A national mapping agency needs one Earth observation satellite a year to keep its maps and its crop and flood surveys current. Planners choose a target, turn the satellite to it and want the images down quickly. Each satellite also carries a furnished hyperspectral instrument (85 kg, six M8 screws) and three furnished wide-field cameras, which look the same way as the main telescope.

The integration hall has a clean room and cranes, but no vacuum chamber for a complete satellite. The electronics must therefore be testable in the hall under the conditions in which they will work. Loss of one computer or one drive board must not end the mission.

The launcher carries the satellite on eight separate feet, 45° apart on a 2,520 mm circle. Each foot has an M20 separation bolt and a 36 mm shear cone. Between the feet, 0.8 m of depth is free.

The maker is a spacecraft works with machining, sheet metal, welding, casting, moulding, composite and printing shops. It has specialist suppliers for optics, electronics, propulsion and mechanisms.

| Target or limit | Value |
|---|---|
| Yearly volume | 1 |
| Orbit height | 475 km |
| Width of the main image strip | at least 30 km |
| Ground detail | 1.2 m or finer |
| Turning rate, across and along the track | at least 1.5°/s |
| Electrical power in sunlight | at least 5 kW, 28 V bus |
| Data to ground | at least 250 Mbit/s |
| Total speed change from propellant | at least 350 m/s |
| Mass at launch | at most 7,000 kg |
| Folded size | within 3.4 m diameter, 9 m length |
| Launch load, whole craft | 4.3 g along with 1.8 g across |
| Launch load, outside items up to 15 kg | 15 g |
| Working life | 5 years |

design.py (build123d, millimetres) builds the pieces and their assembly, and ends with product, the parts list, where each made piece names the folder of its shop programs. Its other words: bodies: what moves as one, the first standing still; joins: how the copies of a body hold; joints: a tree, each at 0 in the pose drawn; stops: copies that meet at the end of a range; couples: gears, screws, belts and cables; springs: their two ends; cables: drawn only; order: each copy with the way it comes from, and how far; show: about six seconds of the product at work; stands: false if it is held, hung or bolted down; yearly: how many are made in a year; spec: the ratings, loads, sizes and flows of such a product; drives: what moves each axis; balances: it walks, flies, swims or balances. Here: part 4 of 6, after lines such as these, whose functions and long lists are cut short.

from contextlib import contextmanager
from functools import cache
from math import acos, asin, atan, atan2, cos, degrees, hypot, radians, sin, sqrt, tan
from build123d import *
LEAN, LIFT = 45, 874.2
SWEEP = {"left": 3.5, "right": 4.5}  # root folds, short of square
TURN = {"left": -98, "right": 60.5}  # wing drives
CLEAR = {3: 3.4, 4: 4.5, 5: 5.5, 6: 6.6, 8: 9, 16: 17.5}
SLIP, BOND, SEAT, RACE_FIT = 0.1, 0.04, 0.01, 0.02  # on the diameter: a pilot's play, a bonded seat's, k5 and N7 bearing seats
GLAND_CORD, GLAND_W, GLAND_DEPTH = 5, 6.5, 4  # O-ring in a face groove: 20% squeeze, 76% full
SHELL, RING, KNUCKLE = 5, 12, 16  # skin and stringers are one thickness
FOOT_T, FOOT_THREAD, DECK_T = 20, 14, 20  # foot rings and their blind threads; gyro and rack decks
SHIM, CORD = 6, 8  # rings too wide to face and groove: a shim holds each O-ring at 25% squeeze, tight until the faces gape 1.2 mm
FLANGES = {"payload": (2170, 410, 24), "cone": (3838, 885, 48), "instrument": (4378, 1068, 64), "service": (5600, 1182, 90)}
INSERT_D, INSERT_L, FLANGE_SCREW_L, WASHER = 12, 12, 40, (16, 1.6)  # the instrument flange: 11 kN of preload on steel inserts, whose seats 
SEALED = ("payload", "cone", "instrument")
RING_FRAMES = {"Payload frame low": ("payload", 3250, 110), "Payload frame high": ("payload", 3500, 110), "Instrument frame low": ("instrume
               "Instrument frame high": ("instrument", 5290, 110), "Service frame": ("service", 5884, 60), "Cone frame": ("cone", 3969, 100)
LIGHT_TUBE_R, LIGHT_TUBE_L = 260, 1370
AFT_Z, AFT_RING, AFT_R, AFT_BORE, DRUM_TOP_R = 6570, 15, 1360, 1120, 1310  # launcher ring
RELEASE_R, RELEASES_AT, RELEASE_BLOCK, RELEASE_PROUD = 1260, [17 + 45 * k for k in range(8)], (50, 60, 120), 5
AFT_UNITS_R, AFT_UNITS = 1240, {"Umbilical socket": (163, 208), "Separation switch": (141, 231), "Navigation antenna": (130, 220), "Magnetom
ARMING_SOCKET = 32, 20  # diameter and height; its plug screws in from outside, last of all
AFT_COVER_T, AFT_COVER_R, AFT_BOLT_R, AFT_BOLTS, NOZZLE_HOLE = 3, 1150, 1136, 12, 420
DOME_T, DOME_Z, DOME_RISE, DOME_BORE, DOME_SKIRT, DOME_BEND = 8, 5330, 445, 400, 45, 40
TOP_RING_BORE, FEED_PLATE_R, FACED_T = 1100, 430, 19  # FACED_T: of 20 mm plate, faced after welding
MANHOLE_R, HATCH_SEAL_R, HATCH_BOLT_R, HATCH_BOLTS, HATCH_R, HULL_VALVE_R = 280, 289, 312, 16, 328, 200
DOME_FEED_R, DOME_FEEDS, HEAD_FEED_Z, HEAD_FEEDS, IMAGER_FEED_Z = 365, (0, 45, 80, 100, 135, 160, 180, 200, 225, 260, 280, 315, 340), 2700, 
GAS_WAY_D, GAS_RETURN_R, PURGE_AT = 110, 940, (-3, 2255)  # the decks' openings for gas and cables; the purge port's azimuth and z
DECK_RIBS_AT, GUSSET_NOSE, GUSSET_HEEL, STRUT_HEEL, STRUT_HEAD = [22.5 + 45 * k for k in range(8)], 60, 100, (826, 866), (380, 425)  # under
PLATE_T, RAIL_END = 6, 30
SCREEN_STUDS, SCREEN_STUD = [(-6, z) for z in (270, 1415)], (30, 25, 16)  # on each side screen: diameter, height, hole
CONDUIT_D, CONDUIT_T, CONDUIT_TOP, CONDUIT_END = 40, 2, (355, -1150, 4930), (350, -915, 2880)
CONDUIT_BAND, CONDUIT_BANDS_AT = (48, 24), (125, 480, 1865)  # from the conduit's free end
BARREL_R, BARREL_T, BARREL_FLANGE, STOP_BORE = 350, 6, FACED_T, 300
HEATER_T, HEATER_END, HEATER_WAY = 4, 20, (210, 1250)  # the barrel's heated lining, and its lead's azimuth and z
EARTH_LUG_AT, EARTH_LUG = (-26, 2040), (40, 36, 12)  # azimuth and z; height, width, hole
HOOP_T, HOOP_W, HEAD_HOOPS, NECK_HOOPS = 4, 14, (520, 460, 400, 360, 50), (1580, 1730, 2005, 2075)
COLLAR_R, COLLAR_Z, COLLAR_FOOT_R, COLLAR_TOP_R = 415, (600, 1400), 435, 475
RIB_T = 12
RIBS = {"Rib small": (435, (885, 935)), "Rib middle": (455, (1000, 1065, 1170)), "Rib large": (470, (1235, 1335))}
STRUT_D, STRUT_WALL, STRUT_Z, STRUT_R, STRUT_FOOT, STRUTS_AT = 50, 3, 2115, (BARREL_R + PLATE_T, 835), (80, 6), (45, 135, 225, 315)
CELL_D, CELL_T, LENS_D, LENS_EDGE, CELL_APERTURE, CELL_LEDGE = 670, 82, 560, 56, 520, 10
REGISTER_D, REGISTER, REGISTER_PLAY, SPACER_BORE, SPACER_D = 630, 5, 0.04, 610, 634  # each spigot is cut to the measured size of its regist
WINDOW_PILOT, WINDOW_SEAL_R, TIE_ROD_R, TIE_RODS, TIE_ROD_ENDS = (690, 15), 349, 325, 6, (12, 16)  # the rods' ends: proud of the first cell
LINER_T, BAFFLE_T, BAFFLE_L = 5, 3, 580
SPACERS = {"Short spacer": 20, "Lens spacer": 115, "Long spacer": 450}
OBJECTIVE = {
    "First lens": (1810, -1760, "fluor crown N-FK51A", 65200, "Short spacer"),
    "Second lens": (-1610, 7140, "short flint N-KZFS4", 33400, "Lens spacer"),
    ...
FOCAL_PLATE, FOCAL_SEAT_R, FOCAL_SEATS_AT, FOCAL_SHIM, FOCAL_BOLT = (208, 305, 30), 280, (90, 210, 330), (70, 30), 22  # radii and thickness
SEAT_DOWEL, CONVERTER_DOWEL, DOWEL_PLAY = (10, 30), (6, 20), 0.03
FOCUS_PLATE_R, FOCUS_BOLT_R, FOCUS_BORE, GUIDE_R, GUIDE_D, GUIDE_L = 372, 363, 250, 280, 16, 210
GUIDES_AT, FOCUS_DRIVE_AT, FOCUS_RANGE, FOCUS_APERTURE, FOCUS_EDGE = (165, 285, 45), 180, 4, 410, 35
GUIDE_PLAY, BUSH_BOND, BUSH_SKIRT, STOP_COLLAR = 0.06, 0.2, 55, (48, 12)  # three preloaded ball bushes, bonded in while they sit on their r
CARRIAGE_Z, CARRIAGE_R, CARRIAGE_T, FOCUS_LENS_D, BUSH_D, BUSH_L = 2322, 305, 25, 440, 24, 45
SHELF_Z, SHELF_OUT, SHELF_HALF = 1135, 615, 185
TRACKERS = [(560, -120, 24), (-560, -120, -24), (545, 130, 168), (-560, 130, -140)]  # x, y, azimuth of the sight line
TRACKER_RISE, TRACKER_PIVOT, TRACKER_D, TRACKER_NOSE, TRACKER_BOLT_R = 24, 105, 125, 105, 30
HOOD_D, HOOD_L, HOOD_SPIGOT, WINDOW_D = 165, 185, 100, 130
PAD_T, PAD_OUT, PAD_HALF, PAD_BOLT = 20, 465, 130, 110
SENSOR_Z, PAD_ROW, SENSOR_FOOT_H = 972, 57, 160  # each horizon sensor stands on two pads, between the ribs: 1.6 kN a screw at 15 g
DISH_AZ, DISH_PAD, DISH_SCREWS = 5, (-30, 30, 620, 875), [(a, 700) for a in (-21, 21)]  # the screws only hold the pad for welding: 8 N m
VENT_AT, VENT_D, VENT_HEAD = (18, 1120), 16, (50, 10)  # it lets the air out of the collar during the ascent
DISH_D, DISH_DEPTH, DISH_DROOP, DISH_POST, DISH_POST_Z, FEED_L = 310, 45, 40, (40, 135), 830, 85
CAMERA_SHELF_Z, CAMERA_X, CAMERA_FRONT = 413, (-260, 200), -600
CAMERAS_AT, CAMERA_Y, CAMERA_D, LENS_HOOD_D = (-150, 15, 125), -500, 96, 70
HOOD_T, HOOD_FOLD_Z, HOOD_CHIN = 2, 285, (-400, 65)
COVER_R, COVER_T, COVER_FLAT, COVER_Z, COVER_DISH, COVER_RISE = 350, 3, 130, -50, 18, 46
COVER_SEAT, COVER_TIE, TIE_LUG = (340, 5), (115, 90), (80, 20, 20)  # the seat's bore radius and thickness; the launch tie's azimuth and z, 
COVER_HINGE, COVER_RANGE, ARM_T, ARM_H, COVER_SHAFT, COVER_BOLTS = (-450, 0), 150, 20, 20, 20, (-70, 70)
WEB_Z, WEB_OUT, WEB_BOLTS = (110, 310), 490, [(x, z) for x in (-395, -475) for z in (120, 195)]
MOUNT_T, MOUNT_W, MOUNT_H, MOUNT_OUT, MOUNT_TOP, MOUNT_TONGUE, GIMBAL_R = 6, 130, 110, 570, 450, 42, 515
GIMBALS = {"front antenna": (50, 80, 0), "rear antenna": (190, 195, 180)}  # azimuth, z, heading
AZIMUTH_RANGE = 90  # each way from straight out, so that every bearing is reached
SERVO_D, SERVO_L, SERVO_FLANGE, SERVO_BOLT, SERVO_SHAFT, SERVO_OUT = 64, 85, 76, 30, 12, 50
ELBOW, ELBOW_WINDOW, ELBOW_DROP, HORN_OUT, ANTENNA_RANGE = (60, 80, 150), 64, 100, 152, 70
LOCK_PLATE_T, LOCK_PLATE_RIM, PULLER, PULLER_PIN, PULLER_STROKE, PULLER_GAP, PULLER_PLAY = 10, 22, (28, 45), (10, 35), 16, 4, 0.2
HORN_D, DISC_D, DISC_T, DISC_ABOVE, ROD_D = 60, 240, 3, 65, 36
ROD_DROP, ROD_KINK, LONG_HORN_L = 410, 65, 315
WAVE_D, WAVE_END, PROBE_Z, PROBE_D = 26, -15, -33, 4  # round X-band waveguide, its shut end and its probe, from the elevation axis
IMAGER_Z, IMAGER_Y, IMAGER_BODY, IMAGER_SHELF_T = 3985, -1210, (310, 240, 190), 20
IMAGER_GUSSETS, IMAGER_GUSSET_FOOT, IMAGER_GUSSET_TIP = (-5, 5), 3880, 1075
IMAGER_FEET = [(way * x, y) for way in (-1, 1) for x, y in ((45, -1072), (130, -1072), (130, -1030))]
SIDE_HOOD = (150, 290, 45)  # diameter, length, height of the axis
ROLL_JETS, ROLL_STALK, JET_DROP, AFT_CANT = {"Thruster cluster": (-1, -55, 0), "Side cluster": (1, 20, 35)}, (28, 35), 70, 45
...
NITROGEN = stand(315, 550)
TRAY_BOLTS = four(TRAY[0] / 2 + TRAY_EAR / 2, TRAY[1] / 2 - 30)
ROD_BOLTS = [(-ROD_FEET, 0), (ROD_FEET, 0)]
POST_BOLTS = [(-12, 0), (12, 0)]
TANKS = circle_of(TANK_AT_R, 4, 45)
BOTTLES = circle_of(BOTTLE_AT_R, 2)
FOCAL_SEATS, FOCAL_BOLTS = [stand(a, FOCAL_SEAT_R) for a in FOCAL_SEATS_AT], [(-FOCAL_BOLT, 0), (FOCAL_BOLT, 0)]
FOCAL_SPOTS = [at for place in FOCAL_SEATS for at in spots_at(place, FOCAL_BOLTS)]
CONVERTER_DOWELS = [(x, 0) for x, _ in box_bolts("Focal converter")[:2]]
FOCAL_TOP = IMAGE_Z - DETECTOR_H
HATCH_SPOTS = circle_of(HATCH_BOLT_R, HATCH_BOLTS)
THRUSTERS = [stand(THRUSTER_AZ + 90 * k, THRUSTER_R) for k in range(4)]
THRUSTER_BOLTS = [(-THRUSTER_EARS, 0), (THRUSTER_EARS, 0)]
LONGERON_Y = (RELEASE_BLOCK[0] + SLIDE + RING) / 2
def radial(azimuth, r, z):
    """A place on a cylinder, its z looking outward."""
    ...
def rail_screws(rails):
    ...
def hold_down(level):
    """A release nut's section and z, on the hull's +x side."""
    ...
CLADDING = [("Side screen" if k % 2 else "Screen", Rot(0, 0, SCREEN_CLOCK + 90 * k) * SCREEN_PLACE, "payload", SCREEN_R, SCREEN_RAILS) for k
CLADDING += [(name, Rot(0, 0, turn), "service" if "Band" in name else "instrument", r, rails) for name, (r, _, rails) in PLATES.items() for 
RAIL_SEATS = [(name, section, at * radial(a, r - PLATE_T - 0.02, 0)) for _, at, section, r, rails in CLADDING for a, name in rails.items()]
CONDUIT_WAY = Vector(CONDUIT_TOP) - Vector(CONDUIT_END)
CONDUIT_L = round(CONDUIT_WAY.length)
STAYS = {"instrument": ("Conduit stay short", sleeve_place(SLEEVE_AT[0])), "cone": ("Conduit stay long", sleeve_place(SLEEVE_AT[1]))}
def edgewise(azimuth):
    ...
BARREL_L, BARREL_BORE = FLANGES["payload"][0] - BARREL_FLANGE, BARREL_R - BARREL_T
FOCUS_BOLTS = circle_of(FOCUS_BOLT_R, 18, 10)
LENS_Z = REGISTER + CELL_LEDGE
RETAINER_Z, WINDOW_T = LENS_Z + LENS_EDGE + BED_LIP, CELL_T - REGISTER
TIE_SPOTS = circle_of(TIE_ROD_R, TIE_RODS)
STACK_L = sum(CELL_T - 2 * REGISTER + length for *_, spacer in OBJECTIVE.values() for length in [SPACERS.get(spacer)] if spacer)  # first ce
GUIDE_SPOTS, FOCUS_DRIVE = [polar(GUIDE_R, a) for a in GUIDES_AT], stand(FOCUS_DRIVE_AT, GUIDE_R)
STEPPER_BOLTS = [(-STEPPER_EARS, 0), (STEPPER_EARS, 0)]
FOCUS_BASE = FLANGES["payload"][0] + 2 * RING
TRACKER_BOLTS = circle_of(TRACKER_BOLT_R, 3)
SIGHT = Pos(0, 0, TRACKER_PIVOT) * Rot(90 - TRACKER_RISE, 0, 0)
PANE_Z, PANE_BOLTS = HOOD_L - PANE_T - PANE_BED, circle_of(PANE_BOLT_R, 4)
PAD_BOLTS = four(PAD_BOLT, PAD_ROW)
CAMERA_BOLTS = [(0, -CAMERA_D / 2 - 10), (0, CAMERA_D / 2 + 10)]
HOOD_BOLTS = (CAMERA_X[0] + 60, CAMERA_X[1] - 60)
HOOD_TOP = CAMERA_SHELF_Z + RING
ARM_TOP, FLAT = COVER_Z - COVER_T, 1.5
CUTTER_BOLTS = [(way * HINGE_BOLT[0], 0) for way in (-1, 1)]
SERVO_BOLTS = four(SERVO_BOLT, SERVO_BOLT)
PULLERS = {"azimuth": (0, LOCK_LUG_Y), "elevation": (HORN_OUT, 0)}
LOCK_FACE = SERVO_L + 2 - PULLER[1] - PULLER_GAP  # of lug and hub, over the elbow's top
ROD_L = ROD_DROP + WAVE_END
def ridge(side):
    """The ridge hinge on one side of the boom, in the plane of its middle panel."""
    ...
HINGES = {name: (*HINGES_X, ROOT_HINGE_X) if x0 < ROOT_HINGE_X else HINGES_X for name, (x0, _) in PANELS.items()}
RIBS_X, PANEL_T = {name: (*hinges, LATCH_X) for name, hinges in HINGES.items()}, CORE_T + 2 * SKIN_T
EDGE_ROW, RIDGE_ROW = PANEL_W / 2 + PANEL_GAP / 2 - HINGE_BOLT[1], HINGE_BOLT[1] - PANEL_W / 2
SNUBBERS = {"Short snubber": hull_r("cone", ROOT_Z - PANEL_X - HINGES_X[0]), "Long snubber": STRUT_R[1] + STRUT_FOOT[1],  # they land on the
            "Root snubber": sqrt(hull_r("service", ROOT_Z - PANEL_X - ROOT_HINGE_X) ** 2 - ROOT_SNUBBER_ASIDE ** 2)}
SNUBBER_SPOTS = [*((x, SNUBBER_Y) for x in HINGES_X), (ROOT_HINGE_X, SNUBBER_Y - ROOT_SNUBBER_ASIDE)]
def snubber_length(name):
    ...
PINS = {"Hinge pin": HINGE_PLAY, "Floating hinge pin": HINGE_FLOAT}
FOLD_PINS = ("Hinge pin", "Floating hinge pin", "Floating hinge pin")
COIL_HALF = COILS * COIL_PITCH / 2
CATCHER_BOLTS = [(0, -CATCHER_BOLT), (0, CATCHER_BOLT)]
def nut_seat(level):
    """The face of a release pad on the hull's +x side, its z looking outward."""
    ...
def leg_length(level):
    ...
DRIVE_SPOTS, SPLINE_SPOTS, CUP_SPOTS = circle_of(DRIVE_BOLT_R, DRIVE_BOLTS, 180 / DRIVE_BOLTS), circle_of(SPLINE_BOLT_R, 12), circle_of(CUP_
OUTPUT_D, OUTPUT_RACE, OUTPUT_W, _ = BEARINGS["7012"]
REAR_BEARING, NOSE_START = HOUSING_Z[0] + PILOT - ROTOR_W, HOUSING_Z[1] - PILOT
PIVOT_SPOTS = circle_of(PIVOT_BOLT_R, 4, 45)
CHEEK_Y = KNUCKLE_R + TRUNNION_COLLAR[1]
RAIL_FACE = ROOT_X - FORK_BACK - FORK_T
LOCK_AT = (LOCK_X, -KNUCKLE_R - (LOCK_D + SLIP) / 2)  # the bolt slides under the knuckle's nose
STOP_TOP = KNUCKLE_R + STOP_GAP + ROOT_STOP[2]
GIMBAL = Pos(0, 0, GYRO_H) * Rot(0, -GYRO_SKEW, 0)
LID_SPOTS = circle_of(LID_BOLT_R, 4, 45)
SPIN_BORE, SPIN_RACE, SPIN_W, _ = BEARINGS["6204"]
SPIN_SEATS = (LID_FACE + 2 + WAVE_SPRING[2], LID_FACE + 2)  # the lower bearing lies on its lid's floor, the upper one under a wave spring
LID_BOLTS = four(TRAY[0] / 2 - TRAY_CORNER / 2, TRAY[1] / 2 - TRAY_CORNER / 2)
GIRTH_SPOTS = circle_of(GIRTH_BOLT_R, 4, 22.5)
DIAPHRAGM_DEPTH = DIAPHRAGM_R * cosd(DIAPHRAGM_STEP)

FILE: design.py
def make_tank_valve():
    seat = [(r, -r * r / (2 * (TANK_R + TANK_T))) for r in ((PORT_D - SLIP) / 2, 22)]
    with BuildPart() as part:
        revolve(outline([(0, -TANK_T), (seat[0][0], -TANK_T), *seat, (22, 8), (14, 8), (14, 22), (0, 22)]), Axis.Z)
    return part.part


def make_main_engine():
    r, (head, deep) = NOZZLE_D / 2, ENGINE_HEAD
    with BuildPart() as part:
        revolve(outline([(0, -deep), (head, -deep, 10), (head, 0), (ENGINE_BOLT_R + 20, 0), (ENGINE_BOLT_R + 20, BOX_FOOT), (80, BOX_FOOT), (80, 170, 60), (40, 250, 40), (r - 60, 500, 600),
                         (r, ENGINE_L), (r - 5, ENGINE_L), (r - 65, 502, 595), (30, 250), (0, 250)]), Axis.Z)
        holes(CLEAR[8], level(circle_of(ENGINE_BOLT_R, 4, 45), 0), UP, BOX_FOOT)
    return part.part


def make_gas_bottle():
    r = BOTTLE_D / 2
    with BuildPart() as part:
        rod(2 * BOTTLE_BOLT_R + 30, (0, 0, 0), UP, BOX_FOOT)
        rod(r, (0, 0, 0), UP, 50)
        with Locations((0, 0, r + 15)):
            Sphere(r)
        rod(30, (0, 0, r), UP, r + 35)
        holes(CLEAR[8], level(circle_of(BOTTLE_BOLT_R, 4, 45), 0), UP, BOX_FOOT)
    return part.part


# ======== Putting it together: places, bodies, joins, joints and the order of work. Every screw is set with thread-locking compound

POSE = Pos(0, 0, LIFT) * Rot(-LEAN, 0, 0)
FLIP, UPRIGHT, SPINDLE = Rot(180, 0, 0), Plane.XZ.location, Rot(0, 90, 0)
places, bodies, joins, joints, drives, stops, springs, couples, order = {}, {"hull": []}, [], [], [], [], [], [], []
benches = [order]


def point(at, spot=(0, 0, 0)):
    return [round(v, 3) for v in (POSE * at * Pos(*spot)).position]


def heading(at, way):
    return [round(v, 6) for v in ((POSE * at * Pos(*way)).position - (POSE * at).position).normalized()]


def copy_of(piece, at, body="hull"):
    places.setdefault(piece, []).append(POSE * at)
    name = f"{piece}-{len(places[piece])}"
    bodies.setdefault(body, []).append(name)
    return name


def step(names, at=Location(), way=UP, travel=0):
    benches[-1].append({"put": names, "from": heading(at, way), "travel": travel} if travel else {"put": names})


def put(piece, at, way=UP, travel=0, body="hull", **joined):
    """One copy, which comes along its own way; joined as weld=, glue= or press= to one copy or several."""
    name = copy_of(piece, at, body)
    step([name], at, way, travel)
    for kind, others in joined.items():
        joins.extend([name, other, kind] for other in ([others] if isinstance(others, str) else others))
    return name


def screws(m, length, at, spots, z=0, body="hull", under=False):
    names = [copy_of(f"Screw M{m}x{length}", at * Pos(x, y, z) * (FLIP if under else Location()), body) for x, y in spots]
    step(names, at, DOWN if under else UP, length + 5)


def pour(piece, at, body, *bonded):
    name = copy_of(piece, at, body)
    benches[-1].append({"put": [name], "in_place": "poured"})
    joins.extend([name, other, "glue"] for other in bonded)
    return name


def tie_cutter(at, length, body="hull"):
    put("Tie cutter", at, UP, 30, body)
    screws(6, length, at, CUTTER_BOLTS, CUTTER_FOOT[1], body)


def unit(fixed, moving, way, travel):
    """The two parts (piece, place, body) of a bought unit, put in together."""
    names = [copy_of(*fixed), copy_of(*moving)]
    step(names, fixed[1], way, travel)
    return names


def bearing(size, at, outer, inner, way, travel, shaft):
    rings = unit((f"Bearing {size} outer", at, outer), (f"Bearing {size} inner", at, inner), way, travel)
    joins.append([rings[1], shaft, "press"])
    return rings[0]


@contextmanager
def aside(name, at=Location(), way=UP, travel=0):
    """What is built on a bench of its own, and then put in as one."""
    benches.append([])
    yield
    order.append({"group": name, "steps": benches.pop()})
    step([f"@{name}"], at, way, travel)


def hinge(name, on, moves, at, axis, swing=None):
    joints.append({"name": name, "type": "hinge", "on": on, "moves": moves, "at": point(at), "axis": heading(at, axis), **({"range": list(swing)} if swing else {})})


def drive(joint, by, rated, peak, speed):
    drives.append({"joint": joint, "by": by, "rated": rated, "peak": peak, "speed": speed, "brake": False})

def build_tube():
    here = Location()
    barrel = put("Barrel", here)
    put("Aperture ring", here, DOWN, 30, weld=barrel)
    foot = put("Collar foot", Pos(0, 0, COLLAR_Z[0]), DOWN, 650, weld=barrel)
    collar = put("Collar shell", Pos(0, 0, COLLAR_Z[0] + RIB_T), UP, 1600, weld=foot)
    pad = put("Dish pad", Rot(0, 0, DISH_AZ), FRONT, 300, weld=collar)
    for a, z in DISH_SCREWS:
        screws(8, 12, radial(DISH_AZ + a, COLLAR_R + PLATE_T, z), [(0, 0)])
    rings = [(z, piece) for piece, (_, heights) in RIBS.items() for z in heights]
    for z, piece in sorted([*rings, (SHELF_Z, "Tracker shelf"), *((SENSOR_Z + row - PAD_T / 2, "Sensor pad") for row in (-PAD_ROW, PAD_ROW))]):
        if piece == "Sensor pad":
            for a in (90, -90):
                put(piece, stand(a, 0, z), FRONT, 100, weld=collar)
        elif piece == "Tracker shelf":
            put("Tracker shelf left", Pos(0, 0, z), IN, 150, weld=collar)
            put("Tracker shelf right", Pos(0, 0, z), OUT, 150, weld=collar)
        else:
            put(piece, Pos(0, 0, z), UP, BARREL_L - z + 20, weld=collar)
    put("Collar top", Pos(0, 0, COLLAR_Z[1] - RIB_T), UP, 800, weld=[collar, barrel])
    put("Dish post", DISH_AT, UP, 100, weld=pad)
    for z in NECK_HOOPS:
        put("Hoop", Pos(0, 0, z - HOOP_W / 2), UP, BARREL_L - z + 20, weld=barrel)
    put("Earth lug", stand(EARTH_LUG_AT[0], 0, EARTH_LUG_AT[1]), FRONT, 30, weld=barrel)
    for a in STRUTS_AT:
        strut = put("Strut", radial(a, STRUT_R[0], STRUT_Z), UP, 100, weld=put("Strut pad", stand(a, 0, STRUT_Z), FRONT, 50, weld=barrel))
        put("Strut foot", radial(a, STRUT_R[1], STRUT_Z), UP, 30, weld=strut)
    put("Barrel flange", Pos(0, 0, BARREL_L), UP, 30, weld=barrel)
    for z in HEAD_HOOPS:
        put("Hoop", Pos(0, 0, z - HOOP_W / 2), DOWN, z + 20, weld=barrel)
    shelf = put("Camera shelf", Pos(0, 0, CAMERA_SHELF_Z), FRONT, 150, weld=barrel)
    put("Plug shroud", Pos(CAMERAS_AT[0], CAMERA_Y, HOOD_TOP), UP, 30, weld=shelf)
    for x in (CAMERA_X[0], CAMERA_X[1] - SHELL):
        put("Camera cheek", Plane.YZ.offset(x).location, IN, 300, weld=shelf)
    put("Cover web", UPRIGHT, IN, 50, weld=barrel)
    for name, (azimuth, z, _) in GIMBALS.items():
        at = stand(azimuth, 0, z + LOCK_PLATE_T)
        put("Lock plate", GIMBAL_SEATS[name], DOWN, 30, weld=put("Antenna mount", at, FRONT, 100, weld=put("Mount pad", at, FRONT, 50, weld=barrel)))
    put("Tie lug", COVER_CUTTER * Rot(90, 0, 0), BACK, 30, weld=barrel)
    put("Barrel heater", Pos(0, 0, HEATER_END), UP, BARREL_L + 20, glue=barrel)


def build_optics():
    z = FOCUS_BASE - RING - WINDOW_T
    put("Window seal", Pos(0, 0, FLANGES["payload"][0] - GLAND_DEPTH / 2), UP, 30)
    with aside("objective", travel=FOCUS_BASE + 20):  # stacked from the window forward, and drawn together by the tie rods
        for glass, (*_, spacer) in reversed(OBJECTIVE.items()):
            if spacer:
                put(spacer, Pos(0, 0, z + REGISTER - SPACERS[spacer]), DOWN, 20)
                z -= SPACERS[spacer] + CELL_T - 2 * REGISTER
            with aside(glass.lower(), way=DOWN, travel=60):
                cell = put("Lens cell" if spacer else "Window cell", Pos(0, 0, z))
                if not spacer:
                    put("Lens seal", Pos(0, 0, z + LENS_Z - GLAND_DEPTH / 2), UP, CELL_T)
                bedding = pour("Lens bedding", Pos(0, 0, z + LENS_Z), "hull", put(glass, Pos(0, 0, z + LENS_Z), UP, 110), cell)
                put("Lens retainer", Pos(0, 0, z + RETAINER_Z), UP, 60, glue=bedding)
        for x, y in TIE_SPOTS:
            put("Tie rod", Pos(x, y, z - TIE_ROD_ENDS[0]), DOWN, STACK_L + 30)
            put("Nut", Pos(x, y, z) * FLIP, UP, 20)
        put("Baffle", Pos(0, 0, z + REGISTER - BAFFLE_L), DOWN, 30, glue=cell)
    base, slide = Pos(0, 0, FOCUS_BASE - RING), Pos(0, 0, CARRIAGE_Z)
    with aside("focus plate", travel=80):
        plate = put("Focus plate", base)
        for spot in GUIDE_SPOTS:
            put("Guide rod", base * Pos(*spot), UP, 30, press=plate)
        stepper = unit(("Focus stepper", Pos(0, 0, FOCUS_BASE) * FOCUS_DRIVE, "hull"), ("Focus plunger", slide * FOCUS_DRIVE, "focus"), UP, 30)
        screws(6, 16, Pos(0, 0, FOCUS_BASE) * FOCUS_DRIVE, STEPPER_BOLTS, 6)
    screws(6, 35, base, FOCUS_BOLTS, RING)
    with aside("focus carriage", travel=150):
        carriage = put("Focus carriage", slide, body="focus")
        bushes = [put("Steady bush" if k else "Guide bush", slide * Pos(*spot), UP, 100, "focus", glue=carriage) for k, spot in enumerate(GUIDE_SPOTS)]
        pour("Focus bedding", slide * Pos(0, 0, CELL_LEDGE), "focus", put("Focus lens", slide * Pos(0, 0, CELL_LEDGE), UP, 40, "focus"), carriage)
    for azimuth in GUIDES_AT:
        at = stand(azimuth, GUIDE_R, CARRIAGE_Z + BUSH_L + FOCUS_RANGE) * Rot(0, 0, -90)
        collar = put("Stop collar", at, UP, 40)
        put("Set screw", at * Pos(STOP_COLLAR[0] / 2, 0, STOP_COLLAR[1] / 2) * SPINDLE, UP, 25)
    stops.append({"joint": "focus", "at": FOCUS_RANGE, "between": [bushes[-1], collar]})
    screws(6, 35, slide * FOCUS_DRIVE, [(0, 0)], CARRIAGE_T, "focus")
    joints.append({"name": "focus", "type": "slide", "on": "hull", "moves": "focus", "at": point(slide), "axis": heading(slide, UP), "range": [-FOCUS_RANGE, FOCUS_RANGE]})
    drive("focus", stepper, 400, 500, 0.5)


@contextmanager
def section(name, travel):
    """A hull section is welded up with its frames and rails, lowered onto its shim and seal, and bolted from below."""
    title, z = name.capitalize(), foot_z(name)
    put(f"{title} shim", Pos(0, 0, z - SHIM), UP, travel)
    if name in SEALED:
        put(f"{title} seal", Pos(0, 0, z - SHIM / 2), UP, travel)
    with aside(f"{name} section", travel=travel):
        foot = put(f"{title} foot", Pos(0, 0, z))
        shell = put(f"{title} shell", Pos(0, 0, z + FOOT_T), UP, 30, weld=foot)
        for piece, (carrier, height, _) in RING_FRAMES.items():
            if carrier == name:
                put(piece, Pos(0, 0, height), UP, flank(name)[-1][1] - height + 20, weld=shell)
        for piece, carrier, seat in RAIL_SEATS:
            if carrier == name:
                put(piece, seat * Plane.YZ.location, BACK, 60, weld=shell)
        for level in HOLD_DOWNS:
            for turn in (0, 180) if hold_down(level)[0] == name else ():
                put(f"{level.capitalize()} release pad", Rot(0, 0, turn) * nut_seat(level), UP, 30, weld=shell)
        if name in STAYS:
            piece, sleeve = STAYS[name]
            put("Conduit sleeve", sleeve, OUT, 60, weld=put(piece, edgewise(degrees(atan(-sleeve.position.X / sleeve.position.Y))), OUT, 60, weld=shell))
        for _, *way in FEED_WAYS.get(name, ()):
            put("Feed through", on_shell(name, *way), UP, 30, weld=shell)
        yield shell
        if name == "instrument":
            step([copy_of("Thread insert", Pos(x, y, z)) for x, y in bolt_spots(name)], way=DOWN, travel=INSERT_L + 5)
    flange, length = GRIPS[name]
    for spot in bolt_spots(name):
        if name == "instrument":
            put("Flange screw", Pos(*spot, z - SHIM - flange) * FLIP, UP, length + 5)
        else:
            screws(8, length, Location(), [spot], z - SHIM - flange, under=True)


def equip(units, z):
    for piece, place in units:
        put(piece, Pos(0, 0, z) * place, UP, 30)
        screws(8, 20, Pos(0, 0, z) * place, box_bolts(piece), BOX_FOOT)


def build_focal_plane():
    deck, top = Pos(0, 0, FLANGES["cone"][0]), Pos(0, 0, FOCAL_TOP)
    for place in FOCAL_SEATS:
        put("Seat dowel", deck * place * Pos(0, 0, -RING), UP, SEAT_DOWEL[1], press="Payload deck-1")
        put("Focal shim", deck * place, UP, 30)
    plate = put("Focal plate", top * Pos(0, 0, -FOCAL_PLATE[2]), UP, 30)
    screws(8, 50, top, [at[:2] for at in FOCAL_SPOTS])
    for _, place in FOCAL_UNITS:
        for x, y in CONVERTER_DOWELS:
            put("Converter dowel", top * place * Pos(x, y, BOX_FOOT - CONVERTER_DOWEL[1]), UP, CONVERTER_DOWEL[1], press=plate)
    equip(FOCAL_UNITS, FOCAL_TOP)


def pivot(at, outer, inner, lug, case, shaft, shim=False, locating=False):
    """Trunnion, bearing and cartridge, and the unit that sits on them, its hexagon bonded in without play; z looks outward from the lug's face.
    A locating bearing is clipped into its cartridge on the bench, and onto the trunnion through the cartridge's bore."""
    trunnion = put("Trunnion", at, UP, 45, inner, press=lug)
    shoulder, seat = at * Pos(0, 0, TRUNNION_COLLAR[1]), at * Pos(0, 0, TRUNNION_COLLAR[1] + FORK_T)
    if locating:
        with aside(f"{inner} cartridge", at, UP, 30):
            cartridge = put("Bearing cartridge", seat, body=outer)
            joins.append([cartridge, bearing("6005", shoulder, outer, inner, DOWN, 25, trunnion), "press"])
            put("Bore circlip", shoulder * Pos(0, 0, -BORE_CLIP[1]), DOWN, 15, outer, snap=cartridge)
        put("Shaft circlip", seat, UP, 15, inner, snap=trunnion)
    else:
        race = bearing("6005", shoulder, outer, inner, UP, 20, trunnion)
        if shim:
            put("Cartridge shim", seat * Pos(0, 0, -SPOT_FACE), UP, 20, outer)
        put("Bearing cartridge", seat, UP, 30, outer, press=race)
    face = seat * Pos(0, 0, CARTRIDGE_T)
    pair = unit((case, face, outer), (shaft, face, inner), UP, 35)
    joins.append([pair[1], trunnion, "glue"])
    screws(6, 30, face, PIVOT_SPOTS, UNIT_FLANGE, outer)
    return pair


def build_gyro(k, base):
    at, gimbal, rotor = base * GIMBAL, f"gyro {k} gimbal", f"gyro {k} rotor"
    seal = Pos(0, 0, CASE_HALF - LID_GLAND[1] / 2)
    for x, y in CRADLE_BOLTS:
        put("Gyro isolator", base * Pos(x, y, -ISOLATOR[1]), UP, 20)
    with aside(f"gyro {k}", travel=30):
        put("Gyro cradle", base)
        with aside(f"gyro {k} case", at, BACK, 400):
            case = put("Gyro case", at, body=gimbal)
            put("Pinch off tube", at * Plane((0, CASE_R, 0), z_dir=BACK).location, UP, 20, gimbal, glue=case)
            put("Gyro seal", at * FLIP * seal, UP, 10, gimbal)
            lower = put("Gyro lid", at * FLIP, UP, 20, gimbal)
            screws(6, 20, at * FLIP, LID_SPOTS, CASE_HALF + LID_T, gimbal)
            with aside(f"gyro {k} wheel", at, UP, 140):
                shaft = put("Flywheel shaft", at, body=rotor)
                put("Flywheel", at, UP, 120, rotor, press=shaft)
                magnets = put("Spin rotor", at * Pos(0, 0, SPIN_Z), UP, 50, rotor, glue=shaft)
                races = [bearing("6204", end * Pos(0, 0, z), gimbal, rotor, UP, 20, shaft) for end, z in zip((at * FLIP, at), SPIN_SEATS)]
            joins.append([races[0], lower, "glue"])  # both outer rings slide in by hand; retaining compound fixes the lower one
            put("Wave spring", at * Pos(0, 0, SPIN_SEATS[1] + SPIN_W), UP, 10, gimbal)
            put("Gyro seal", at * seal, UP, 20, gimbal)
            with aside(f"gyro {k} lid", at, UP, 60):
                winding = put("Spin stator", at * Pos(0, 0, SPIN_Z), DOWN, 20, gimbal, glue=put("Gyro lid", at, body=gimbal))
            screws(6, 20, at, LID_SPOTS, CASE_HALF + LID_T, gimbal)
        motor = pivot(at * SPINDLE * Pos(0, 0, CASE_R), "hull", gimbal, case, "Gimbal actuator", "Gimbal output")
        pivot(at * Rot(0, -90, 0) * Pos(0, 0, CASE_R), "hull", gimbal, case, "Slip ring", "Slip ring rotor", locating=True)
    screws(8, 35, base, CRADLE_BOLTS, CRADLE_T)
    hinge(gimbal, "hull", gimbal, at, OUT)
    hinge(rotor, gimbal, rotor, at, UP)
    drive(gimbal, motor, 50, 70, 30)
    drive(rotor, [winding, magnets], 0.18, 0.2, 36000)


def build_hull():
    payload_z, gyro_z, top_z = (FLANGES[name][0] for name in SECTIONS[1:])
    with section("payload", 260) as shell:
        put("Purge port", on_shell("payload", *PURGE_AT), UP, 30, weld=shell)
        gussets = [put("Deck gusset", edgewise(a), BACK, 350, weld=[shell, "Payload frame high-1"]) for a in DECK_RIBS_AT]
        with aside("payload deck", travel=LIGHT_TUBE_L + 30):
            deck = put("Payload deck", Pos(0, 0, payload_z - RING), weld=[shell, *gussets])
            put("Light tube", Pos(0, 0, payload_z - RING - LIGHT_TUBE_L), DOWN, 30, weld=deck)
    build_focal_plane()
    equip(PAYLOAD_UNITS, payload_z)
    with section("cone", 480) as shell:
        for a in IMAGER_GUSSETS:
            put("Imager web", edgewise(a), IN, 120, weld=[shell, "Cone frame-1"])
        put("Imager shelf", Pos(0, 0, IMAGER_Z - IMAGER_SHELF_T), FRONT, 100, weld=[shell, *(put("Imager gusset", edgewise(a), OUT, 60, weld=shell) for a in IMAGER_GUSSETS)])
        struts = [put("Deck strut", edgewise(a), (-cosd(45), sind(45), 0), 750, weld=shell) for a in DECK_RIBS_AT]
        deck = put("Gyro deck", Pos(0, 0, gyro_z - DECK_T), UP, 30, weld=[shell, *struts])
        for place in RACK_POSTS:
            put("Rack post", Pos(0, 0, gyro_z) * place, UP, 30, weld=deck)
    put("Magnetic rod", POST_ROD, UP, 60)
    screws(8, 20, POST_ROD, ROD_BOLTS, BOX_FOOT)
    for k, place in enumerate(GYROS):
        build_gyro(k + 1, Pos(0, 0, gyro_z + ISOLATOR[1]) * place)
    equip(GYRO_UNITS, gyro_z)
    put("Rack deck", RACK * Pos(0, 0, -DECK_T), UP, 30)
    screws(8, 35, RACK, [at[:2] for place in RACK_POSTS for at in spots_at(place, POST_BOLTS)])
    for k, place in enumerate(TRAYS):
        with aside(f"drive electronics {k + 1}", travel=30):
            put("Drive tray", RACK * place)
            put("Drive board", RACK * place * Pos(0, 0, BOARD_Z), UP, 40)
            screws(3, 8, RACK * place, BOARD_HOLES, BOARD_Z + BOARD[2])
            put("Drive lid", RACK * place * Pos(0, 0, TRAY[2]), UP, 20)
            screws(4, 10, RACK * place, LID_BOLTS, TRAY[2] + TRAY_LID)
        screws(6, 16, RACK * place, TRAY_BOLTS, 6)
    for piece, place in (*(("Magnetic rod", place) for place in RODS), ("Nitrogen bottle", NITROGEN)):
        put(piece, RACK * place, UP, 30)
        screws(8, 20, RACK * place, ROD_BOLTS, BOX_FOOT)
    equip(RACK_UNITS, RACK.position.Z)
    with section("instrument", 1100) as shell:
        with aside("dome", travel=DOME_RISE):
            plate = put("Feed plate", MANHOLE * Pos(0, 0, -FACED_T), UP, 30, weld=put("Dome", CROWN, weld=shell))
            for azimuth in DOME_FEEDS:
                put("Feed through", MANHOLE * stand(azimuth, DOME_FEED_R), UP, 30, weld=plate)
        put("Top ring", Pos(0, 0, top_z - RING), UP, 250, weld=shell)
    put("Hatch seal", MANHOLE * Pos(0, 0, -GLAND_DEPTH / 2), UP, 30)
    put("Hatch", MANHOLE, UP, 30)
    screws(6, 30, MANHOLE, HATCH_SPOTS, DECK_T)
    put("Hull valve", MANHOLE * stand(0, HULL_VALVE_R, DECK_T), UP, 30)
    with section("service", 280) as shell:  # it is piped, wired and leak-tested on the bench, open at both ends, and plugged to the dome as it hangs over it
        with aside("tank deck", travel=600):
            deck = put("Tank deck", Pos(0, 0, TANK_DECK_Z), weld=shell)
            for piece, azimuth in (("Upper deck web", 0), ("Upper deck web", 180), ("Lower deck web", 90), ("Lower deck web", 270)):
                put(piece, radial(azimuth, DECK_WEB_AT, TANK_DECK_Z), FRONT, DECK_WEB_H + 20, weld=deck)
        longerons = {a: [put("Longeron", edgewise(a) * Pos(0, 0, y), BACK, AFT_Z - TANK_DECK_Z + 20, weld=[shell, deck]) for y in (-LONGERON_Y, LONGERON_Y)] for a in RELEASES_AT}
        frame = put("Launcher ring", Pos(0, 0, AFT_Z), UP, 30, weld=[shell, *(plate for pair in longerons.values() for plate in pair)])
        for a, pair in longerons.items():
            put("Release fitting", stand(a, RELEASE_R, AFT_Z + AFT_RING + RELEASE_PROUD), UP, RELEASE_BLOCK[2] + 10, weld=[frame, *pair])
        for fork in FORKS.values():
            for piece, y in (("Fork rail left", RAIL_Y), ("Fork rail right", -RAIL_Y)):
                put(piece, fork * Pos(RAIL_FACE - ROOT_X, y), OUT, 100, weld=shell)
        build_propulsion()


def build_propulsion():
    deck = Pos(0, 0, TANK_DECK_Z + RING)
    for k, spot in enumerate(TANKS):
        at = deck * Pos(*spot)
        centre = at * Pos(0, 0, RING / 2)
        with aside(f"tank {k + 1}", travel=850):
            girth = put("Girth ring", at)
            put("Diaphragm", centre * Pos(0, 0, -DIAPHRAGM_DEPTH), DOWN, 30, weld=girth)
            for pole in (centre * Pos(0, 0, -TANK_R), centre * FLIP * Pos(0, 0, -TANK_R)):
                put("Tank valve", pole * Pos(0, 0, -TANK_T) * FLIP, UP, 30, weld=put("Tank half", pole, DOWN, TANK_R + 10, weld=girth))
            put("Tank heater", at * Pos(0, 0, RING), UP, TANK_R + 40, glue=girth)
        screws(8, 25, at, GIRTH_SPOTS, RING)
    put("Main engine", deck, UP, 680)
    screws(8, 20, deck, circle_of(ENGINE_BOLT_R, 4, 45), BOX_FOOT)
    for spot in BOTTLES:
        put("Gas bottle", deck * Pos(*spot), UP, 450)
        screws(8, 20, deck * Pos(*spot), circle_of(BOTTLE_BOLT_R, 4, 45), BOX_FOOT)
    equip(TANK_UNITS, TANK_DECK_Z + RING)
    for way in GROMMETS:
        put("Grommet", on_shell("service", *way), UP, 15, snap="Service shell-1")


def build_wide_end():
    aft = Pos(0, 0, AFT_Z + AFT_RING)
    for piece, at, length in (("Mast", aft * Pos(*MAST_AT), (0, 0, MAST_L)), ("Cranked mast", aft * Pos(*CRANKED_AT) * Rot(0, 0, 180), (CRANK, 0, CRANKED_L))):
        mast = put(piece, at, UP, 30, weld="Launcher ring-1")
        put("Helix", at * Pos(*length), UP, 30, glue=mast)
        put("Radome", at * Pos(*length) * Pos(0, 0, -MAST_SEAT), UP, MAST_SEAT + HELIX_L + 20, glue=mast)
    tip = aft * Pos(*CONE_AT, CONE_STEM[1] + CONE_H)
    put("Cone stem", aft * Pos(*CONE_AT), UP, 30, weld="Launcher ring-1")
    put("Aft cover", aft, UP, 700)
    screws(8, 16, aft, circle_of(AFT_BOLT_R, AFT_BOLTS, 15), AFT_COVER_T)
    with aside("cone antenna", travel=450):
        skirt = put("Cone antenna", tip * FLIP)
        put("Cone floor", tip * FLIP * Pos(0, 0, CONE_H), UP, 20, weld=skirt)
        for k in range(CONE_RIBS):
            put("Cone rib", tip * FLIP * edgewise(360 * k / CONE_RIBS), OUT, 20, weld=skirt)
    put("Cone feed", tip * Pos(0, 0, HOOD_T), UP, 30)
    for piece, place in zip([*ROLL_JETS] * 2, THRUSTERS):
        put(piece, aft * place, UP, 30)
        screws(8, 20, aft * place, THRUSTER_BOLTS, BOX_FOOT)
    for piece, azimuths in AFT_UNITS.items():
        for a in azimuths:
            put(piece, aft * stand(a, AFT_UNITS_R), UP, 30)


def build_cladding():
    for level in HOLD_DOWNS:
        for turn in (0, 180):
            put("Release nut", Rot(0, 0, turn) * nut_seat(level), UP, 30)
    for piece, at, _, r, rails in CLADDING:
        if piece == "Radiator stepped" and piece not in places:
            end = Plane(CONDUIT_END, z_dir=CONDUIT_WAY).location
            conduit = put("Conduit", end, DOWN, CONDUIT_L)
            for z in reversed(CONDUIT_BANDS_AT):
                put("Conduit band", end * Pos(0, 0, z), UP if z > CONDUIT_L / 2 else DOWN, min(z, CONDUIT_L - z) + 30, glue=conduit)
            for _, sleeve in STAYS.values():
                put("Set screw", sleeve * Pos(CONDUIT_D / 2 + 16, 0) * SPINDLE, UP, 25)
        plate = put(piece, at, (*polar(1, sum(rails) / len(rails)), 0), 300)
        for a, z in SCREEN_STUDS if piece == "Side screen" else ():
            put("Screen stud", at * radial(a, r, z), UP, 20, glue=plate)
        for a, name in rails.items():
            screws(6, 16, at * radial(a, r, 0), [(0, z) for _, z in rail_screws({a: name})])
    put("Band doubler", Location(), FRONT, 50, glue="Band right-1")


def build_sensors():
    put("Collar vent", radial(VENT_AT[0], COLLAR_R, VENT_AT[1]), UP, 80, glue="Collar shell-1")
    at = Pos(0, IMAGER_Y, IMAGER_Z)
    with aside("imager", at, FRONT, 200):
        imager = put("Imager", at)
        for turn in (90, -90):
            put("Imager hood", at * Pos(0, 0, SIDE_HOOD[2]) * Rot(0, turn, 0) * Pos(0, 0, IMAGER_BODY[0] / 2), UP, 40, glue=imager)
    screws(8, 35, Pos(0, 0, IMAGER_Z), IMAGER_FEET, 16)
    for k, (x, y, azimuth) in enumerate(TRACKERS):
        at = Pos(x, y, SHELF_Z + RING) * Rot(0, 0, azimuth)
        with aside(f"star tracker {k + 1}", at, UP, 300):
            hood = put("Tracker hood", at * SIGHT * Pos(0, 0, TRACKER_NOSE), UP, 40, glue=put("Star tracker", at))
            pane, mouth = (at * SIGHT * Pos(0, 0, TRACKER_NOSE + z) for z in (PANE_Z, HOOD_L))
            pour("Window bedding", pane, "hull", put("Tracker window", pane, UP, 20), hood)
            put("Window retainer", mouth, UP, 20)
            screws(3, 8, mouth, PANE_BOLTS, HOOD_T)
        screws(6, 25, at, TRACKER_BOLTS, -RING, under=True)
    for piece, at in HORIZON.items():
        put(piece, at, UP, 200)
        screws(8, 25, at, PAD_BOLTS, BOX_FOOT)
    put("Dish", DISH_AT * Pos(0, 0, HOOD_T), UP, 60)
    put("Dish feed", DISH_AT * Pos(0, 0, HOOD_T), UP, 60)
    for x in CAMERAS_AT:
        put("Long camera" if x == CAMERAS_AT[1] else "Wide camera", Pos(x, CAMERA_Y, CAMERA_SHELF_Z), DOWN, 420)
        screws(6, 16, Pos(x, CAMERA_Y, CAMERA_SHELF_Z), CAMERA_BOLTS, -6, under=True)
    put("Camera hood", Location(), DOWN, 400)
    screws(5, 12, UPRIGHT, [(x, HOOD_TOP - RING / 2) for x in HOOD_BOLTS], HOOD_T - CAMERA_FRONT)


def set_screw(shaft, d, z, body):
    put("Set screw", shaft * Pos(d / 2 - FLAT + 16, 0, z) * SPINDLE, UP, 30, body)


def build_cover():
    shaft = Plane((COVER_HINGE[0], -RING, COVER_HINGE[1]), x_dir=UP, z_dir=BACK).location
    with aside("cover drive", way=IN, travel=150):
        motor = unit(("Cover gearmotor", Location(), "hull"), ("Cover shaft", shaft, "cover"), UP, 0)
    screws(6, 20, UPRIGHT, WEB_BOLTS, RING + BOX_FOOT)
    put("Cover seat", Pos(0, 0, -COVER_SEAT[1]), DOWN, 30, glue="Barrel-1")
    tie_cutter(COVER_CUTTER, 16)
    lid = Pos(0, 0, COVER_Z)
    with aside("cover", way=BACK, travel=30):
        put("Cover arm", Pos(0, ARM_T / 2) * UPRIGHT, body="cover")
        put("Lens cover", lid, UP, 60, "cover")
        screws(6, 20, lid, [(x, 0) for x in COVER_BOLTS], 0, "cover")
    set_screw(shaft, COVER_SHAFT, RING, "cover")
    hinge("lens cover", "hull", "cover", shaft, UP, (0, COVER_RANGE))
    drive("lens cover", motor, 20, 25, 8)

def build_antenna(name, azimuth, turn):
    yoke, outward, seat = f"{name} elbow", azimuth - 90 - turn, GIMBAL_SEATS[name]
    for axis, at in PULLERS.items():
        lock, at = f"{name} {axis} lock", seat * Pos(*at) * FLIP
        drive(lock, unit(("Pin puller", at, "hull"), ("Puller pin", at, lock), UP, 20), 200, 300, 5)
        joints.append({"name": lock, "type": "slide", "on": "hull", "moves": lock, "at": point(at), "axis": heading(at, UP), "range": [0, PULLER_STROKE]})
    first, top = seat * FLIP, seat * Pos(0, 0, -SERVO_L)
    output, elbow = top * Rot(0, 180, 0), top * Pos(0, 0, -2)
    drive(f"{name} azimuth", unit(("Antenna servo", first, "hull"), ("Servo shaft", output, yoke), UP, 60), 8, 10, 4)
    screws(4, 14, first, SERVO_BOLTS, 6)
    with aside(yoke, elbow, DOWN, 70):
        put("Lock lug", elbow * Pos(0, ELBOW[1] / 2, LOCK_FACE), BACK, 20, yoke, weld=put("Antenna elbow", elbow, body=yoke))
    set_screw(output, SERVO_SHAFT, 22, yoke)
    second, hub = elbow * Pos(ELBOW[0] / 2, 0, -ELBOW_DROP) * SPINDLE, elbow * Pos(HORN_OUT, 0, -ELBOW_DROP)
    shaft = second * Pos(0, 0, SERVO_L) * Rot(0, 0, -90)
    drive(f"{name} elevation", unit(("Antenna servo", second, yoke), ("Servo shaft", shaft, name), UP, 60), 8, 10, 4)
    screws(4, 14, second, SERVO_BOLTS, 6, yoke)
    with aside(name, hub, OUT, 60):
        if turn:
            arm = hub * Pos(0, 0, WAVE_END) * FLIP
            end = arm * Pos(ROD_KINK, 0, ROD_L)
            tube = put("Antenna rod", arm, UP, 30, name, weld=put("Rod hub", hub, body=name))
            put("Antenna disc", end * Pos(0, 0, -DISC_T), UP, 30, name, weld=tube)
            put("Long horn", end, UP, 60, name, glue=tube)
        else:
            horn = put("Horn", hub, body=name)
            put("Antenna disc", hub * Pos(0, 0, DISC_ABOVE), UP, 70, name, weld=horn)
    set_screw(shaft, SERVO_SHAFT, HORN_OUT - ELBOW[0] / 2 - SERVO_L, name)
    hinge(f"{name} azimuth", "hull", yoke, top, UP, (outward - AZIMUTH_RANGE, outward + AZIMUTH_RANGE))
    hinge(f"{name} elevation", yoke, name, hub, OUT, (-ANTENNA_RANGE, ANTENNA_RANGE))  # each antenna leans only away from the telescope; the other takes over for the far side


def build_wing_drive(side):
    root, motor, boom = f"{side} root", f"{side} drive rotor", f"{side} boom"
    at, out = DRIVES[side], WINGS[side] * SPINDLE * Rot(0, 0, 90)
    housing = put("Drive housing", at, body=root)
    stator = put("Wing stator", at * Pos(0, 0, STATOR_Z[0]), DOWN, 60, root, glue=housing)
    with aside(f"{side} rotor", at, DOWN, 100):
        shaft = put("Rotor shaft", at, body=motor)
        rotor = put("Wing rotor", at * Pos(0, 0, STATOR_Z[0]), UP, 80, motor, glue=shaft)
        joins.append([bearing("6806", at * Pos(0, 0, WEB[0]), root, motor, UP, 40, shaft), housing, "press"])
        race = bearing("6806", at * Pos(0, 0, REAR_BEARING), root, motor, DOWN, 20, shaft)
    put("Motor shield", at, DOWN, 20, root, press=race)
    with aside(f"{side} knuckle", at, DOWN, 20):
        knuckle = put("Knuckle", ROOTS[side], body=root)
        put("Drive cap", at, UP, 20, root)
        screws(8, 25, at, four(KNUCKLE_BOLT, KNUCKLE_BOLT), CAP_FLOOR, root)
    screws(5, 35, at, DRIVE_SPOTS, CAP_FLANGE, root, under=True)
    put("Circular spline", at * Pos(0, 0, WEB[1]), UP, 80, root)
    screws(5, 25, at, SPLINE_SPOTS, WEB[1] + SPLINE_T, root)
    wave = put("Wave generator", at * Pos(0, 0, WEB[1] + 1), UP, 80, motor, glue=shaft)
    put("Resolver stator", at * Pos(0, 0, RESOLVER_Z[0]), UP, 30, root, glue=housing)
    with aside(f"{side} output", at, UP, 160):
        output = put("Output shaft", out, body=boom)
        front = bearing("7012", at * Pos(0, 0, NOSE_Z - OUTPUT_W), root, boom, DOWN, 60, output)
        nose = put("Drive nose", at, DOWN, 60, root, press=front)
        put("Bearing spacer", out * Pos(0, 0, NOSE_START + OUTPUT_W), DOWN, 45, boom)
        joins.append([bearing("7012", at * Pos(0, 0, NOSE_START), root, boom, DOWN, 25, output), nose, "press"])
        put("Resolver rotor", out * Pos(0, 0, RESOLVER_Z[0]), DOWN, 25, boom, glue=put("Preload ring", out, DOWN, 20, boom))
        cup = put("Flexspline", out * Pos(0, 0, WEB[1] + 1), DOWN, 20, boom)
        screws(8, 35, out, CUP_SPOTS, CUP_END - 6, boom, under=True)
        put("Cable guard", out * Pos(0, 0, CAP_END + 3), DOWN, 100, boom, glue=output)
    screws(5, 60, at, DRIVE_SPOTS, NOSE_Z, root)
    hinge(f"{side} wing turn", root, boom, at, UP, (-180, 180))
    hinge(motor, root, motor, at, UP)
    couples.append({"follows": motor, "drive": f"{side} wing turn", "ratio": -WING_RATIO, "between": [wave, cup], "unit": True})
    drive(f"{side} wing turn", [stator, rotor], 250, 300, 0.5)
    return knuckle


def panel_chain(side, way):
    """From the ridge outward: each panel's size, the hinge line at its inner edge, its kink there, and the place of its back."""
    first = WINGS[side] * ridge(way) * Pos(PANEL_X, 0)
    second = first * Pos(0, way * (PANEL_W + PANEL_GAP / 2))
    third = second * Rot(way * ROOF, 0, 0) * Pos(0, way * (PANEL_W + PANEL_GAP))
    return [(size, line, kink, line * Rot(way * kink, 0, 0) * Pos(0, way * (gap + PANEL_W / 2), FOOT_TOP))
            for size, line, kink, gap in zip(PANELS, (first, second, third), (0, ROOF, 0), (0, PANEL_GAP / 2, PANEL_GAP / 2))]


def panel_bodies(side, way):
    return [f"{side} boom", f"{side} boom" if way < 0 else f"{side} panel 3", *(f"{side} panel {n}" for n in ((5, 6) if way < 0 else (2, 1)))]


def leaf(at, size, pin, inner, outer, sprung):
    """The outer half of a hinge, with its pin and, but at the root end, its spring."""
    kink = ROOF if size == "Second" else 0
    half = put(HALVES[size], at * Rot(kink, 0, 0), body=outer)
    put(pin, at * SPINDLE, DOWN, 20, outer, press=half)
    if sprung:
        springs.append({"copy": put("Kinked hinge spring" if kink else "Hinge spring", at, IN, 70, inner), "from": [inner, point(at, (-COIL_HALF, -LEG_L, COIL_R))],
                        "to": [outer, point(at * Rot(kink, 0, 0), (COIL_HALF, LEG_L, COIL_R))]})
    return half


def clip(at, pin, body):
    put("Clip", at * Plane((-HINGE_W / 2 - PINS[pin] - GROOVE_W / 2 - 0.5, 0, 0), x_dir=UP, z_dir=OUT).location, IN, 20, body)


def facing(way):
    """Turns +y toward a wing's edge."""
    return Rot(0, 0, 90 - 90 * way)


def edge_cutter(back, way, x):
    return back * Pos(x, way * EDGE_ROW) * facing(way) * Rot(0, 180, 0)


def build_panel(size, back, way, body):
    skin = Rot(90 - 90 * way, 0, 0)
    sheet = put(f"{size} skin", back * Pos(0, 0, SKIN_T / 2) * skin, body=body)
    ribs = [put("Panel rib", back * Pos(x, 0, SKIN_T) * facing(way), UP, 20, body, glue=sheet) for x in RIBS_X[size]]
    if size == "Middle":
        put("Root spar", back * Pos(SPAR[0] / 2 - SPAR_OUT, 0, -SPAR[1] / 2), DOWN, 20, body, glue=sheet)
    core = put(f"{size} core", back * Pos(0, 0, SKIN_T), UP, 30, body, glue=[sheet, *ribs])
    sheet = put(f"{size} skin", back * Pos(0, 0, PANEL_T - SKIN_T / 2) * skin, (0, 0, way), 20, body, glue=core)
    put(f"{size} cells", back * Pos(0, 0, PANEL_T), UP, 20, body, glue=sheet)
    for (x, y), rib, name in zip(SNUBBER_SPOTS, ribs, SNUBBERS) if size == "Second" else ():
        socket = back * Pos(x, way * y, SKIN_T + PANEL_RIB[1]) * FLIP
        put("Buffer", socket * Pos(0, 0, snubber_length(name)), UP, 20, body, glue=put(name, socket, UP, 30, body, glue=rib))
    for x in CUTTERS_X[size]:
        tie_cutter(edge_cutter(back, way, x), 20, body)


def build_wing(side):
    wing, boom = WINGS[side], f"{side} boom"
    tube = put("Boom", wing, body=boom)
    legs = {ROOT_Z - hold_down(level)[1]: level for level in HOLD_DOWNS}
    fittings = {PANEL_X + x: "Latch bracket" if x == LATCH_X else "Boom saddle" for x in RIBS_X["Middle"]} | {x: f"{level.capitalize()} boom leg" for x, level in legs.items()}
    welded = {x: put(piece, wing * Plane.YZ.offset(x).location if x in legs else wing * Pos(x, 0), UP if x in legs else OUT, BOOM_X[1] - x + 50, boom, weld=tube) for x, piece in sorted(fittings.items())}
    put("Boom cap", wing * Pos(BOOM_X[1], 0) * SPINDLE, UP, 30, boom, weld=tube)
    for x, level in legs.items():
        tip = wing * Pos(x, 0, -leg_length(level)) * FLIP
        put("Bolt catcher", tip, UP, 30, boom)
        screws(8, 25, tip, CATCHER_BOLTS, BOX_FOOT, boom)
    foot_bolts = [(way * HINGE_BOLT[0], HINGE_BOLT[1]) for way in (-1, 1)]
    for way in (-1, 1):
        names = panel_bodies(side, way)
        for (size, line, kink, back), inner, outer in zip(panel_chain(side, way), names, names[1:]):
            seats = [line * Pos(x, 0) * facing(way) for x in HINGES[size]]
            for k, (at, pin) in enumerate(zip(seats, FOLD_PINS) if inner != outer else []):
                if size == "Middle":
                    with aside(f"{outer} hinge {k + 1}", at, OUT, 80):
                        pair = [leaf(at, size, pin, inner, outer, k < len(HINGES_X)), welded[PANEL_X + HINGES[size][k]]]
                    clip(at, pin, outer)
                else:
                    with aside(f"{outer} hinge {k + 1}", at, DOWN, 40):
                        pair = [leaf(at, size, pin, inner, outer, k < len(HINGES_X)), put(HALVES[size], at * Rot(0, 0, 180), OUT, 80, inner)]
                        clip(at, pin, outer)
                    screws(6, 25, at * Rot(0, 0, 180), foot_bolts, FOOT_UNDER, inner, under=True)
            if inner != outer:
                at = line * Pos(LATCH_X, 0) * facing(way)
                case = at * Rot(90 if size == "Middle" else 0, 0, 0)
                latch = unit(("Latch case", case, inner), ("Latch arm", at * Rot(kink, 0, 0), outer), DOWN, 60)
                screws(6, 20, case * Rot(0, 0, 180), foot_bolts, FOOT_UNDER, inner, under=True)
            with aside(f"{side} {size.lower()} panel {'A' if way > 0 else 'B'}", back, UP, 80):
                build_panel(size, back, way, outer)
            screws(6, 25, line * Rot(way * kink, 0, 0), [(x + u, way * v) for x in HINGES[size] for u, v in foot_bolts], FOOT_UNDER, outer, under=True)
            if inner != outer:
                swing = RIDGE_RANGE if size == "Middle" else FOLD_RANGE + kink
                screws(6, 20, at * Rot(kink, 0, 0), foot_bolts, FOOT_UNDER, outer, under=True)
                hinge(f"{outer} fold", inner, outer, seats[0], IN, (0, swing))
                joints[-1]["holds_by"] = latch
                stops.extend({"joint": f"{outer} fold", "at": angle, "between": pair} for angle in (0, swing))


def lock_seat(side):
    return FORKS[side] * Plane((LOCK_AT[0], CHEEK_Y + FORK_T, LOCK_AT[1]), z_dir=BACK).location


def build_root(side):
    fork, root = FORKS[side], f"{side} root"
    base = fork * Pos(RAIL_FACE - ROOT_X, 0) * SPINDLE
    blocks = [fork * Pos(FORK_NOSE - ROOT_STOP[0] / 2, way * (CHEEK_Y - ROOT_STOP[1] / 2), STOP_TOP) for way in (-1, 1)]
    with aside(f"{side} fork", fork, OUT, 100):
        plate = put("Fork base", base)
        for piece, y, at in zip(("Fork cheek", "Lock cheek"), (-CHEEK_Y, CHEEK_Y + FORK_T), blocks):
            put("Root stop", at * Pos(0, 0, -ROOT_STOP[2] / 2), OUT, 40, weld=put(piece, fork * Pos(0, y) * UPRIGHT, OUT, 30, weld=plate))
    screws(8, 25, base, [(z, y) for z in FORK_BOLTS for y in (-RAIL_Y, RAIL_Y)], FORK_T)
    with aside(f"{side} wing drive", ROOTS[side], OUT, 150):
        knuckle = build_wing_drive(side)
    motor = pivot(fork * Rot(90, 0, 0) * Pos(0, 0, KNUCKLE_R), "hull", root, knuckle, "Root actuator", "Root output", shim=True)
    pivot(fork * Rot(-90, 0, 0) * Pos(0, 0, KNUCKLE_R), "hull", root, knuckle, "Root resolver", "Root resolver shaft", shim=True)
    for at in blocks:
        stop = put("Stop screw", at * Pos(0, 0, STOP_SCREW_L - STOP_GAP - ROOT_STOP[2]), UP, STOP_SCREW_L)
        put("Nut", at, UP, 20)
    hinge(f"{side} root fold", "hull", root, fork, BACK, (-SWEEP[side], ROOT_RANGE - SWEEP[side]))
    joints[-1]["after"] = {f"{side} wing turn": -TURN[side]}
    stops.append({"joint": f"{side} root fold", "at": -SWEEP[side], "between": [knuckle, stop]})
    drive(f"{side} root fold", motor, 50, 70, 2)  # for a weightless wing: on the ground the boom's tip rides on a trolley
    lock, seat = f"{side} root lock", lock_seat(side)
    drive(lock, unit(("Root lock", seat, "hull"), ("Root lock bolt", seat, lock), UP, 30), 150, 200, 5)
    joints.append({"name": lock, "type": "slide", "on": "hull", "moves": lock, "at": point(seat), "axis": heading(seat, DOWN), "range": [0, LOCK_STROKE], "after": {f"{side} root fold": -SWEEP[side]}})
    with aside(f"{side} wing", WINGS[side], OUT, 100):
        build_wing(side)
    for face in (Location(), FLIP):
        screws(6, 20, WINGS[side] * face, [(x, 0) for x in BOOM_BOLTS], BOOM_D / 2, f"{side} boom")


DISH_AT = radial(DISH_AZ, COLLAR_R + PLATE_T, DISH_POST_Z) * Rot(DISH_DROOP, 0, 0) * Pos(0, 0, DISH_POST[1]) * Rot(0, 0, -90)
HORIZON = {"Horizon sensor": radial(-90, PAD_OUT, SENSOR_Z), "Horizon scanner": radial(90, PAD_OUT, SENSOR_Z)}
GIMBAL_SEATS = {name: Pos(*polar(GIMBAL_R, azimuth), z) * Rot(0, 0, turn) for name, (azimuth, z, turn) in GIMBALS.items()}
CUTTERS_X = {"Middle": (), "Second": (ROOT_HINGE_X,), "Outer": HINGES_X}
RACK = Pos(0, 0, FLANGES["instrument"][0] + RACK_H + DECK_T)
POST_ROD = Pos(0, 0, FLANGES["instrument"][0]) * RACK_POSTS[0] * Plane((0, RACK_POST / 2, RACK_H / 2), x_dir=UP, z_dir=BACK).location
CROWN, MANHOLE = Pos(0, 0, DOME_Z + DOME_RISE) * FLIP, Pos(0, 0, DOME_Z + DOME_RISE + DOME_T + FACED_T)
COVER_CUTTER = radial(COVER_TIE[0], BARREL_R + TIE_LUG[2], COVER_TIE[1]) * Rot(0, 0, 180)
HALVES = {"Middle": "Ridge hinge half", "Second": "Kinked hinge half", "Outer": "Hinge half"}
FORKS = {side: Rot(0, 0, turn) * Pos(ROOT_X, 0, ROOT_Z) for side, turn in (("left", 180), ("right", 0))}
ROOTS = {side: FORKS[side] * Rot(0, SWEEP[side], 0) for side in FORKS}
DRIVES = {side: ROOTS[side] * SPINDLE * Rot(0, 0, 180) for side in FORKS}
WINGS = {side: ROOTS[side] * Rot(TURN[side], 0, 0) for side in FORKS}


def build():
    build_tube()
    build_optics()
    build_hull()
    build_wide_end()
    build_cladding()
    build_sensors()
    build_cover()
    for name, (azimuth, _, turn) in GIMBALS.items():
        build_antenna(name, azimuth, turn)
    for side in FORKS:
        build_root(side)
    for a in AFT_UNITS["Arming socket"]:
        put("Arming plug", Pos(0, 0, AFT_Z + AFT_RING) * stand(a, AFT_UNITS_R, ARMING_SOCKET[1]), UP, 30)
    rank = {"hull": 0}
    while len(rank) <= len(joints):
        rank.update({j["moves"]: rank[j["on"]] + 1 for j in joints if j["on"] in rank})
    joints.sort(key=lambda j: rank[j["moves"]])


build()
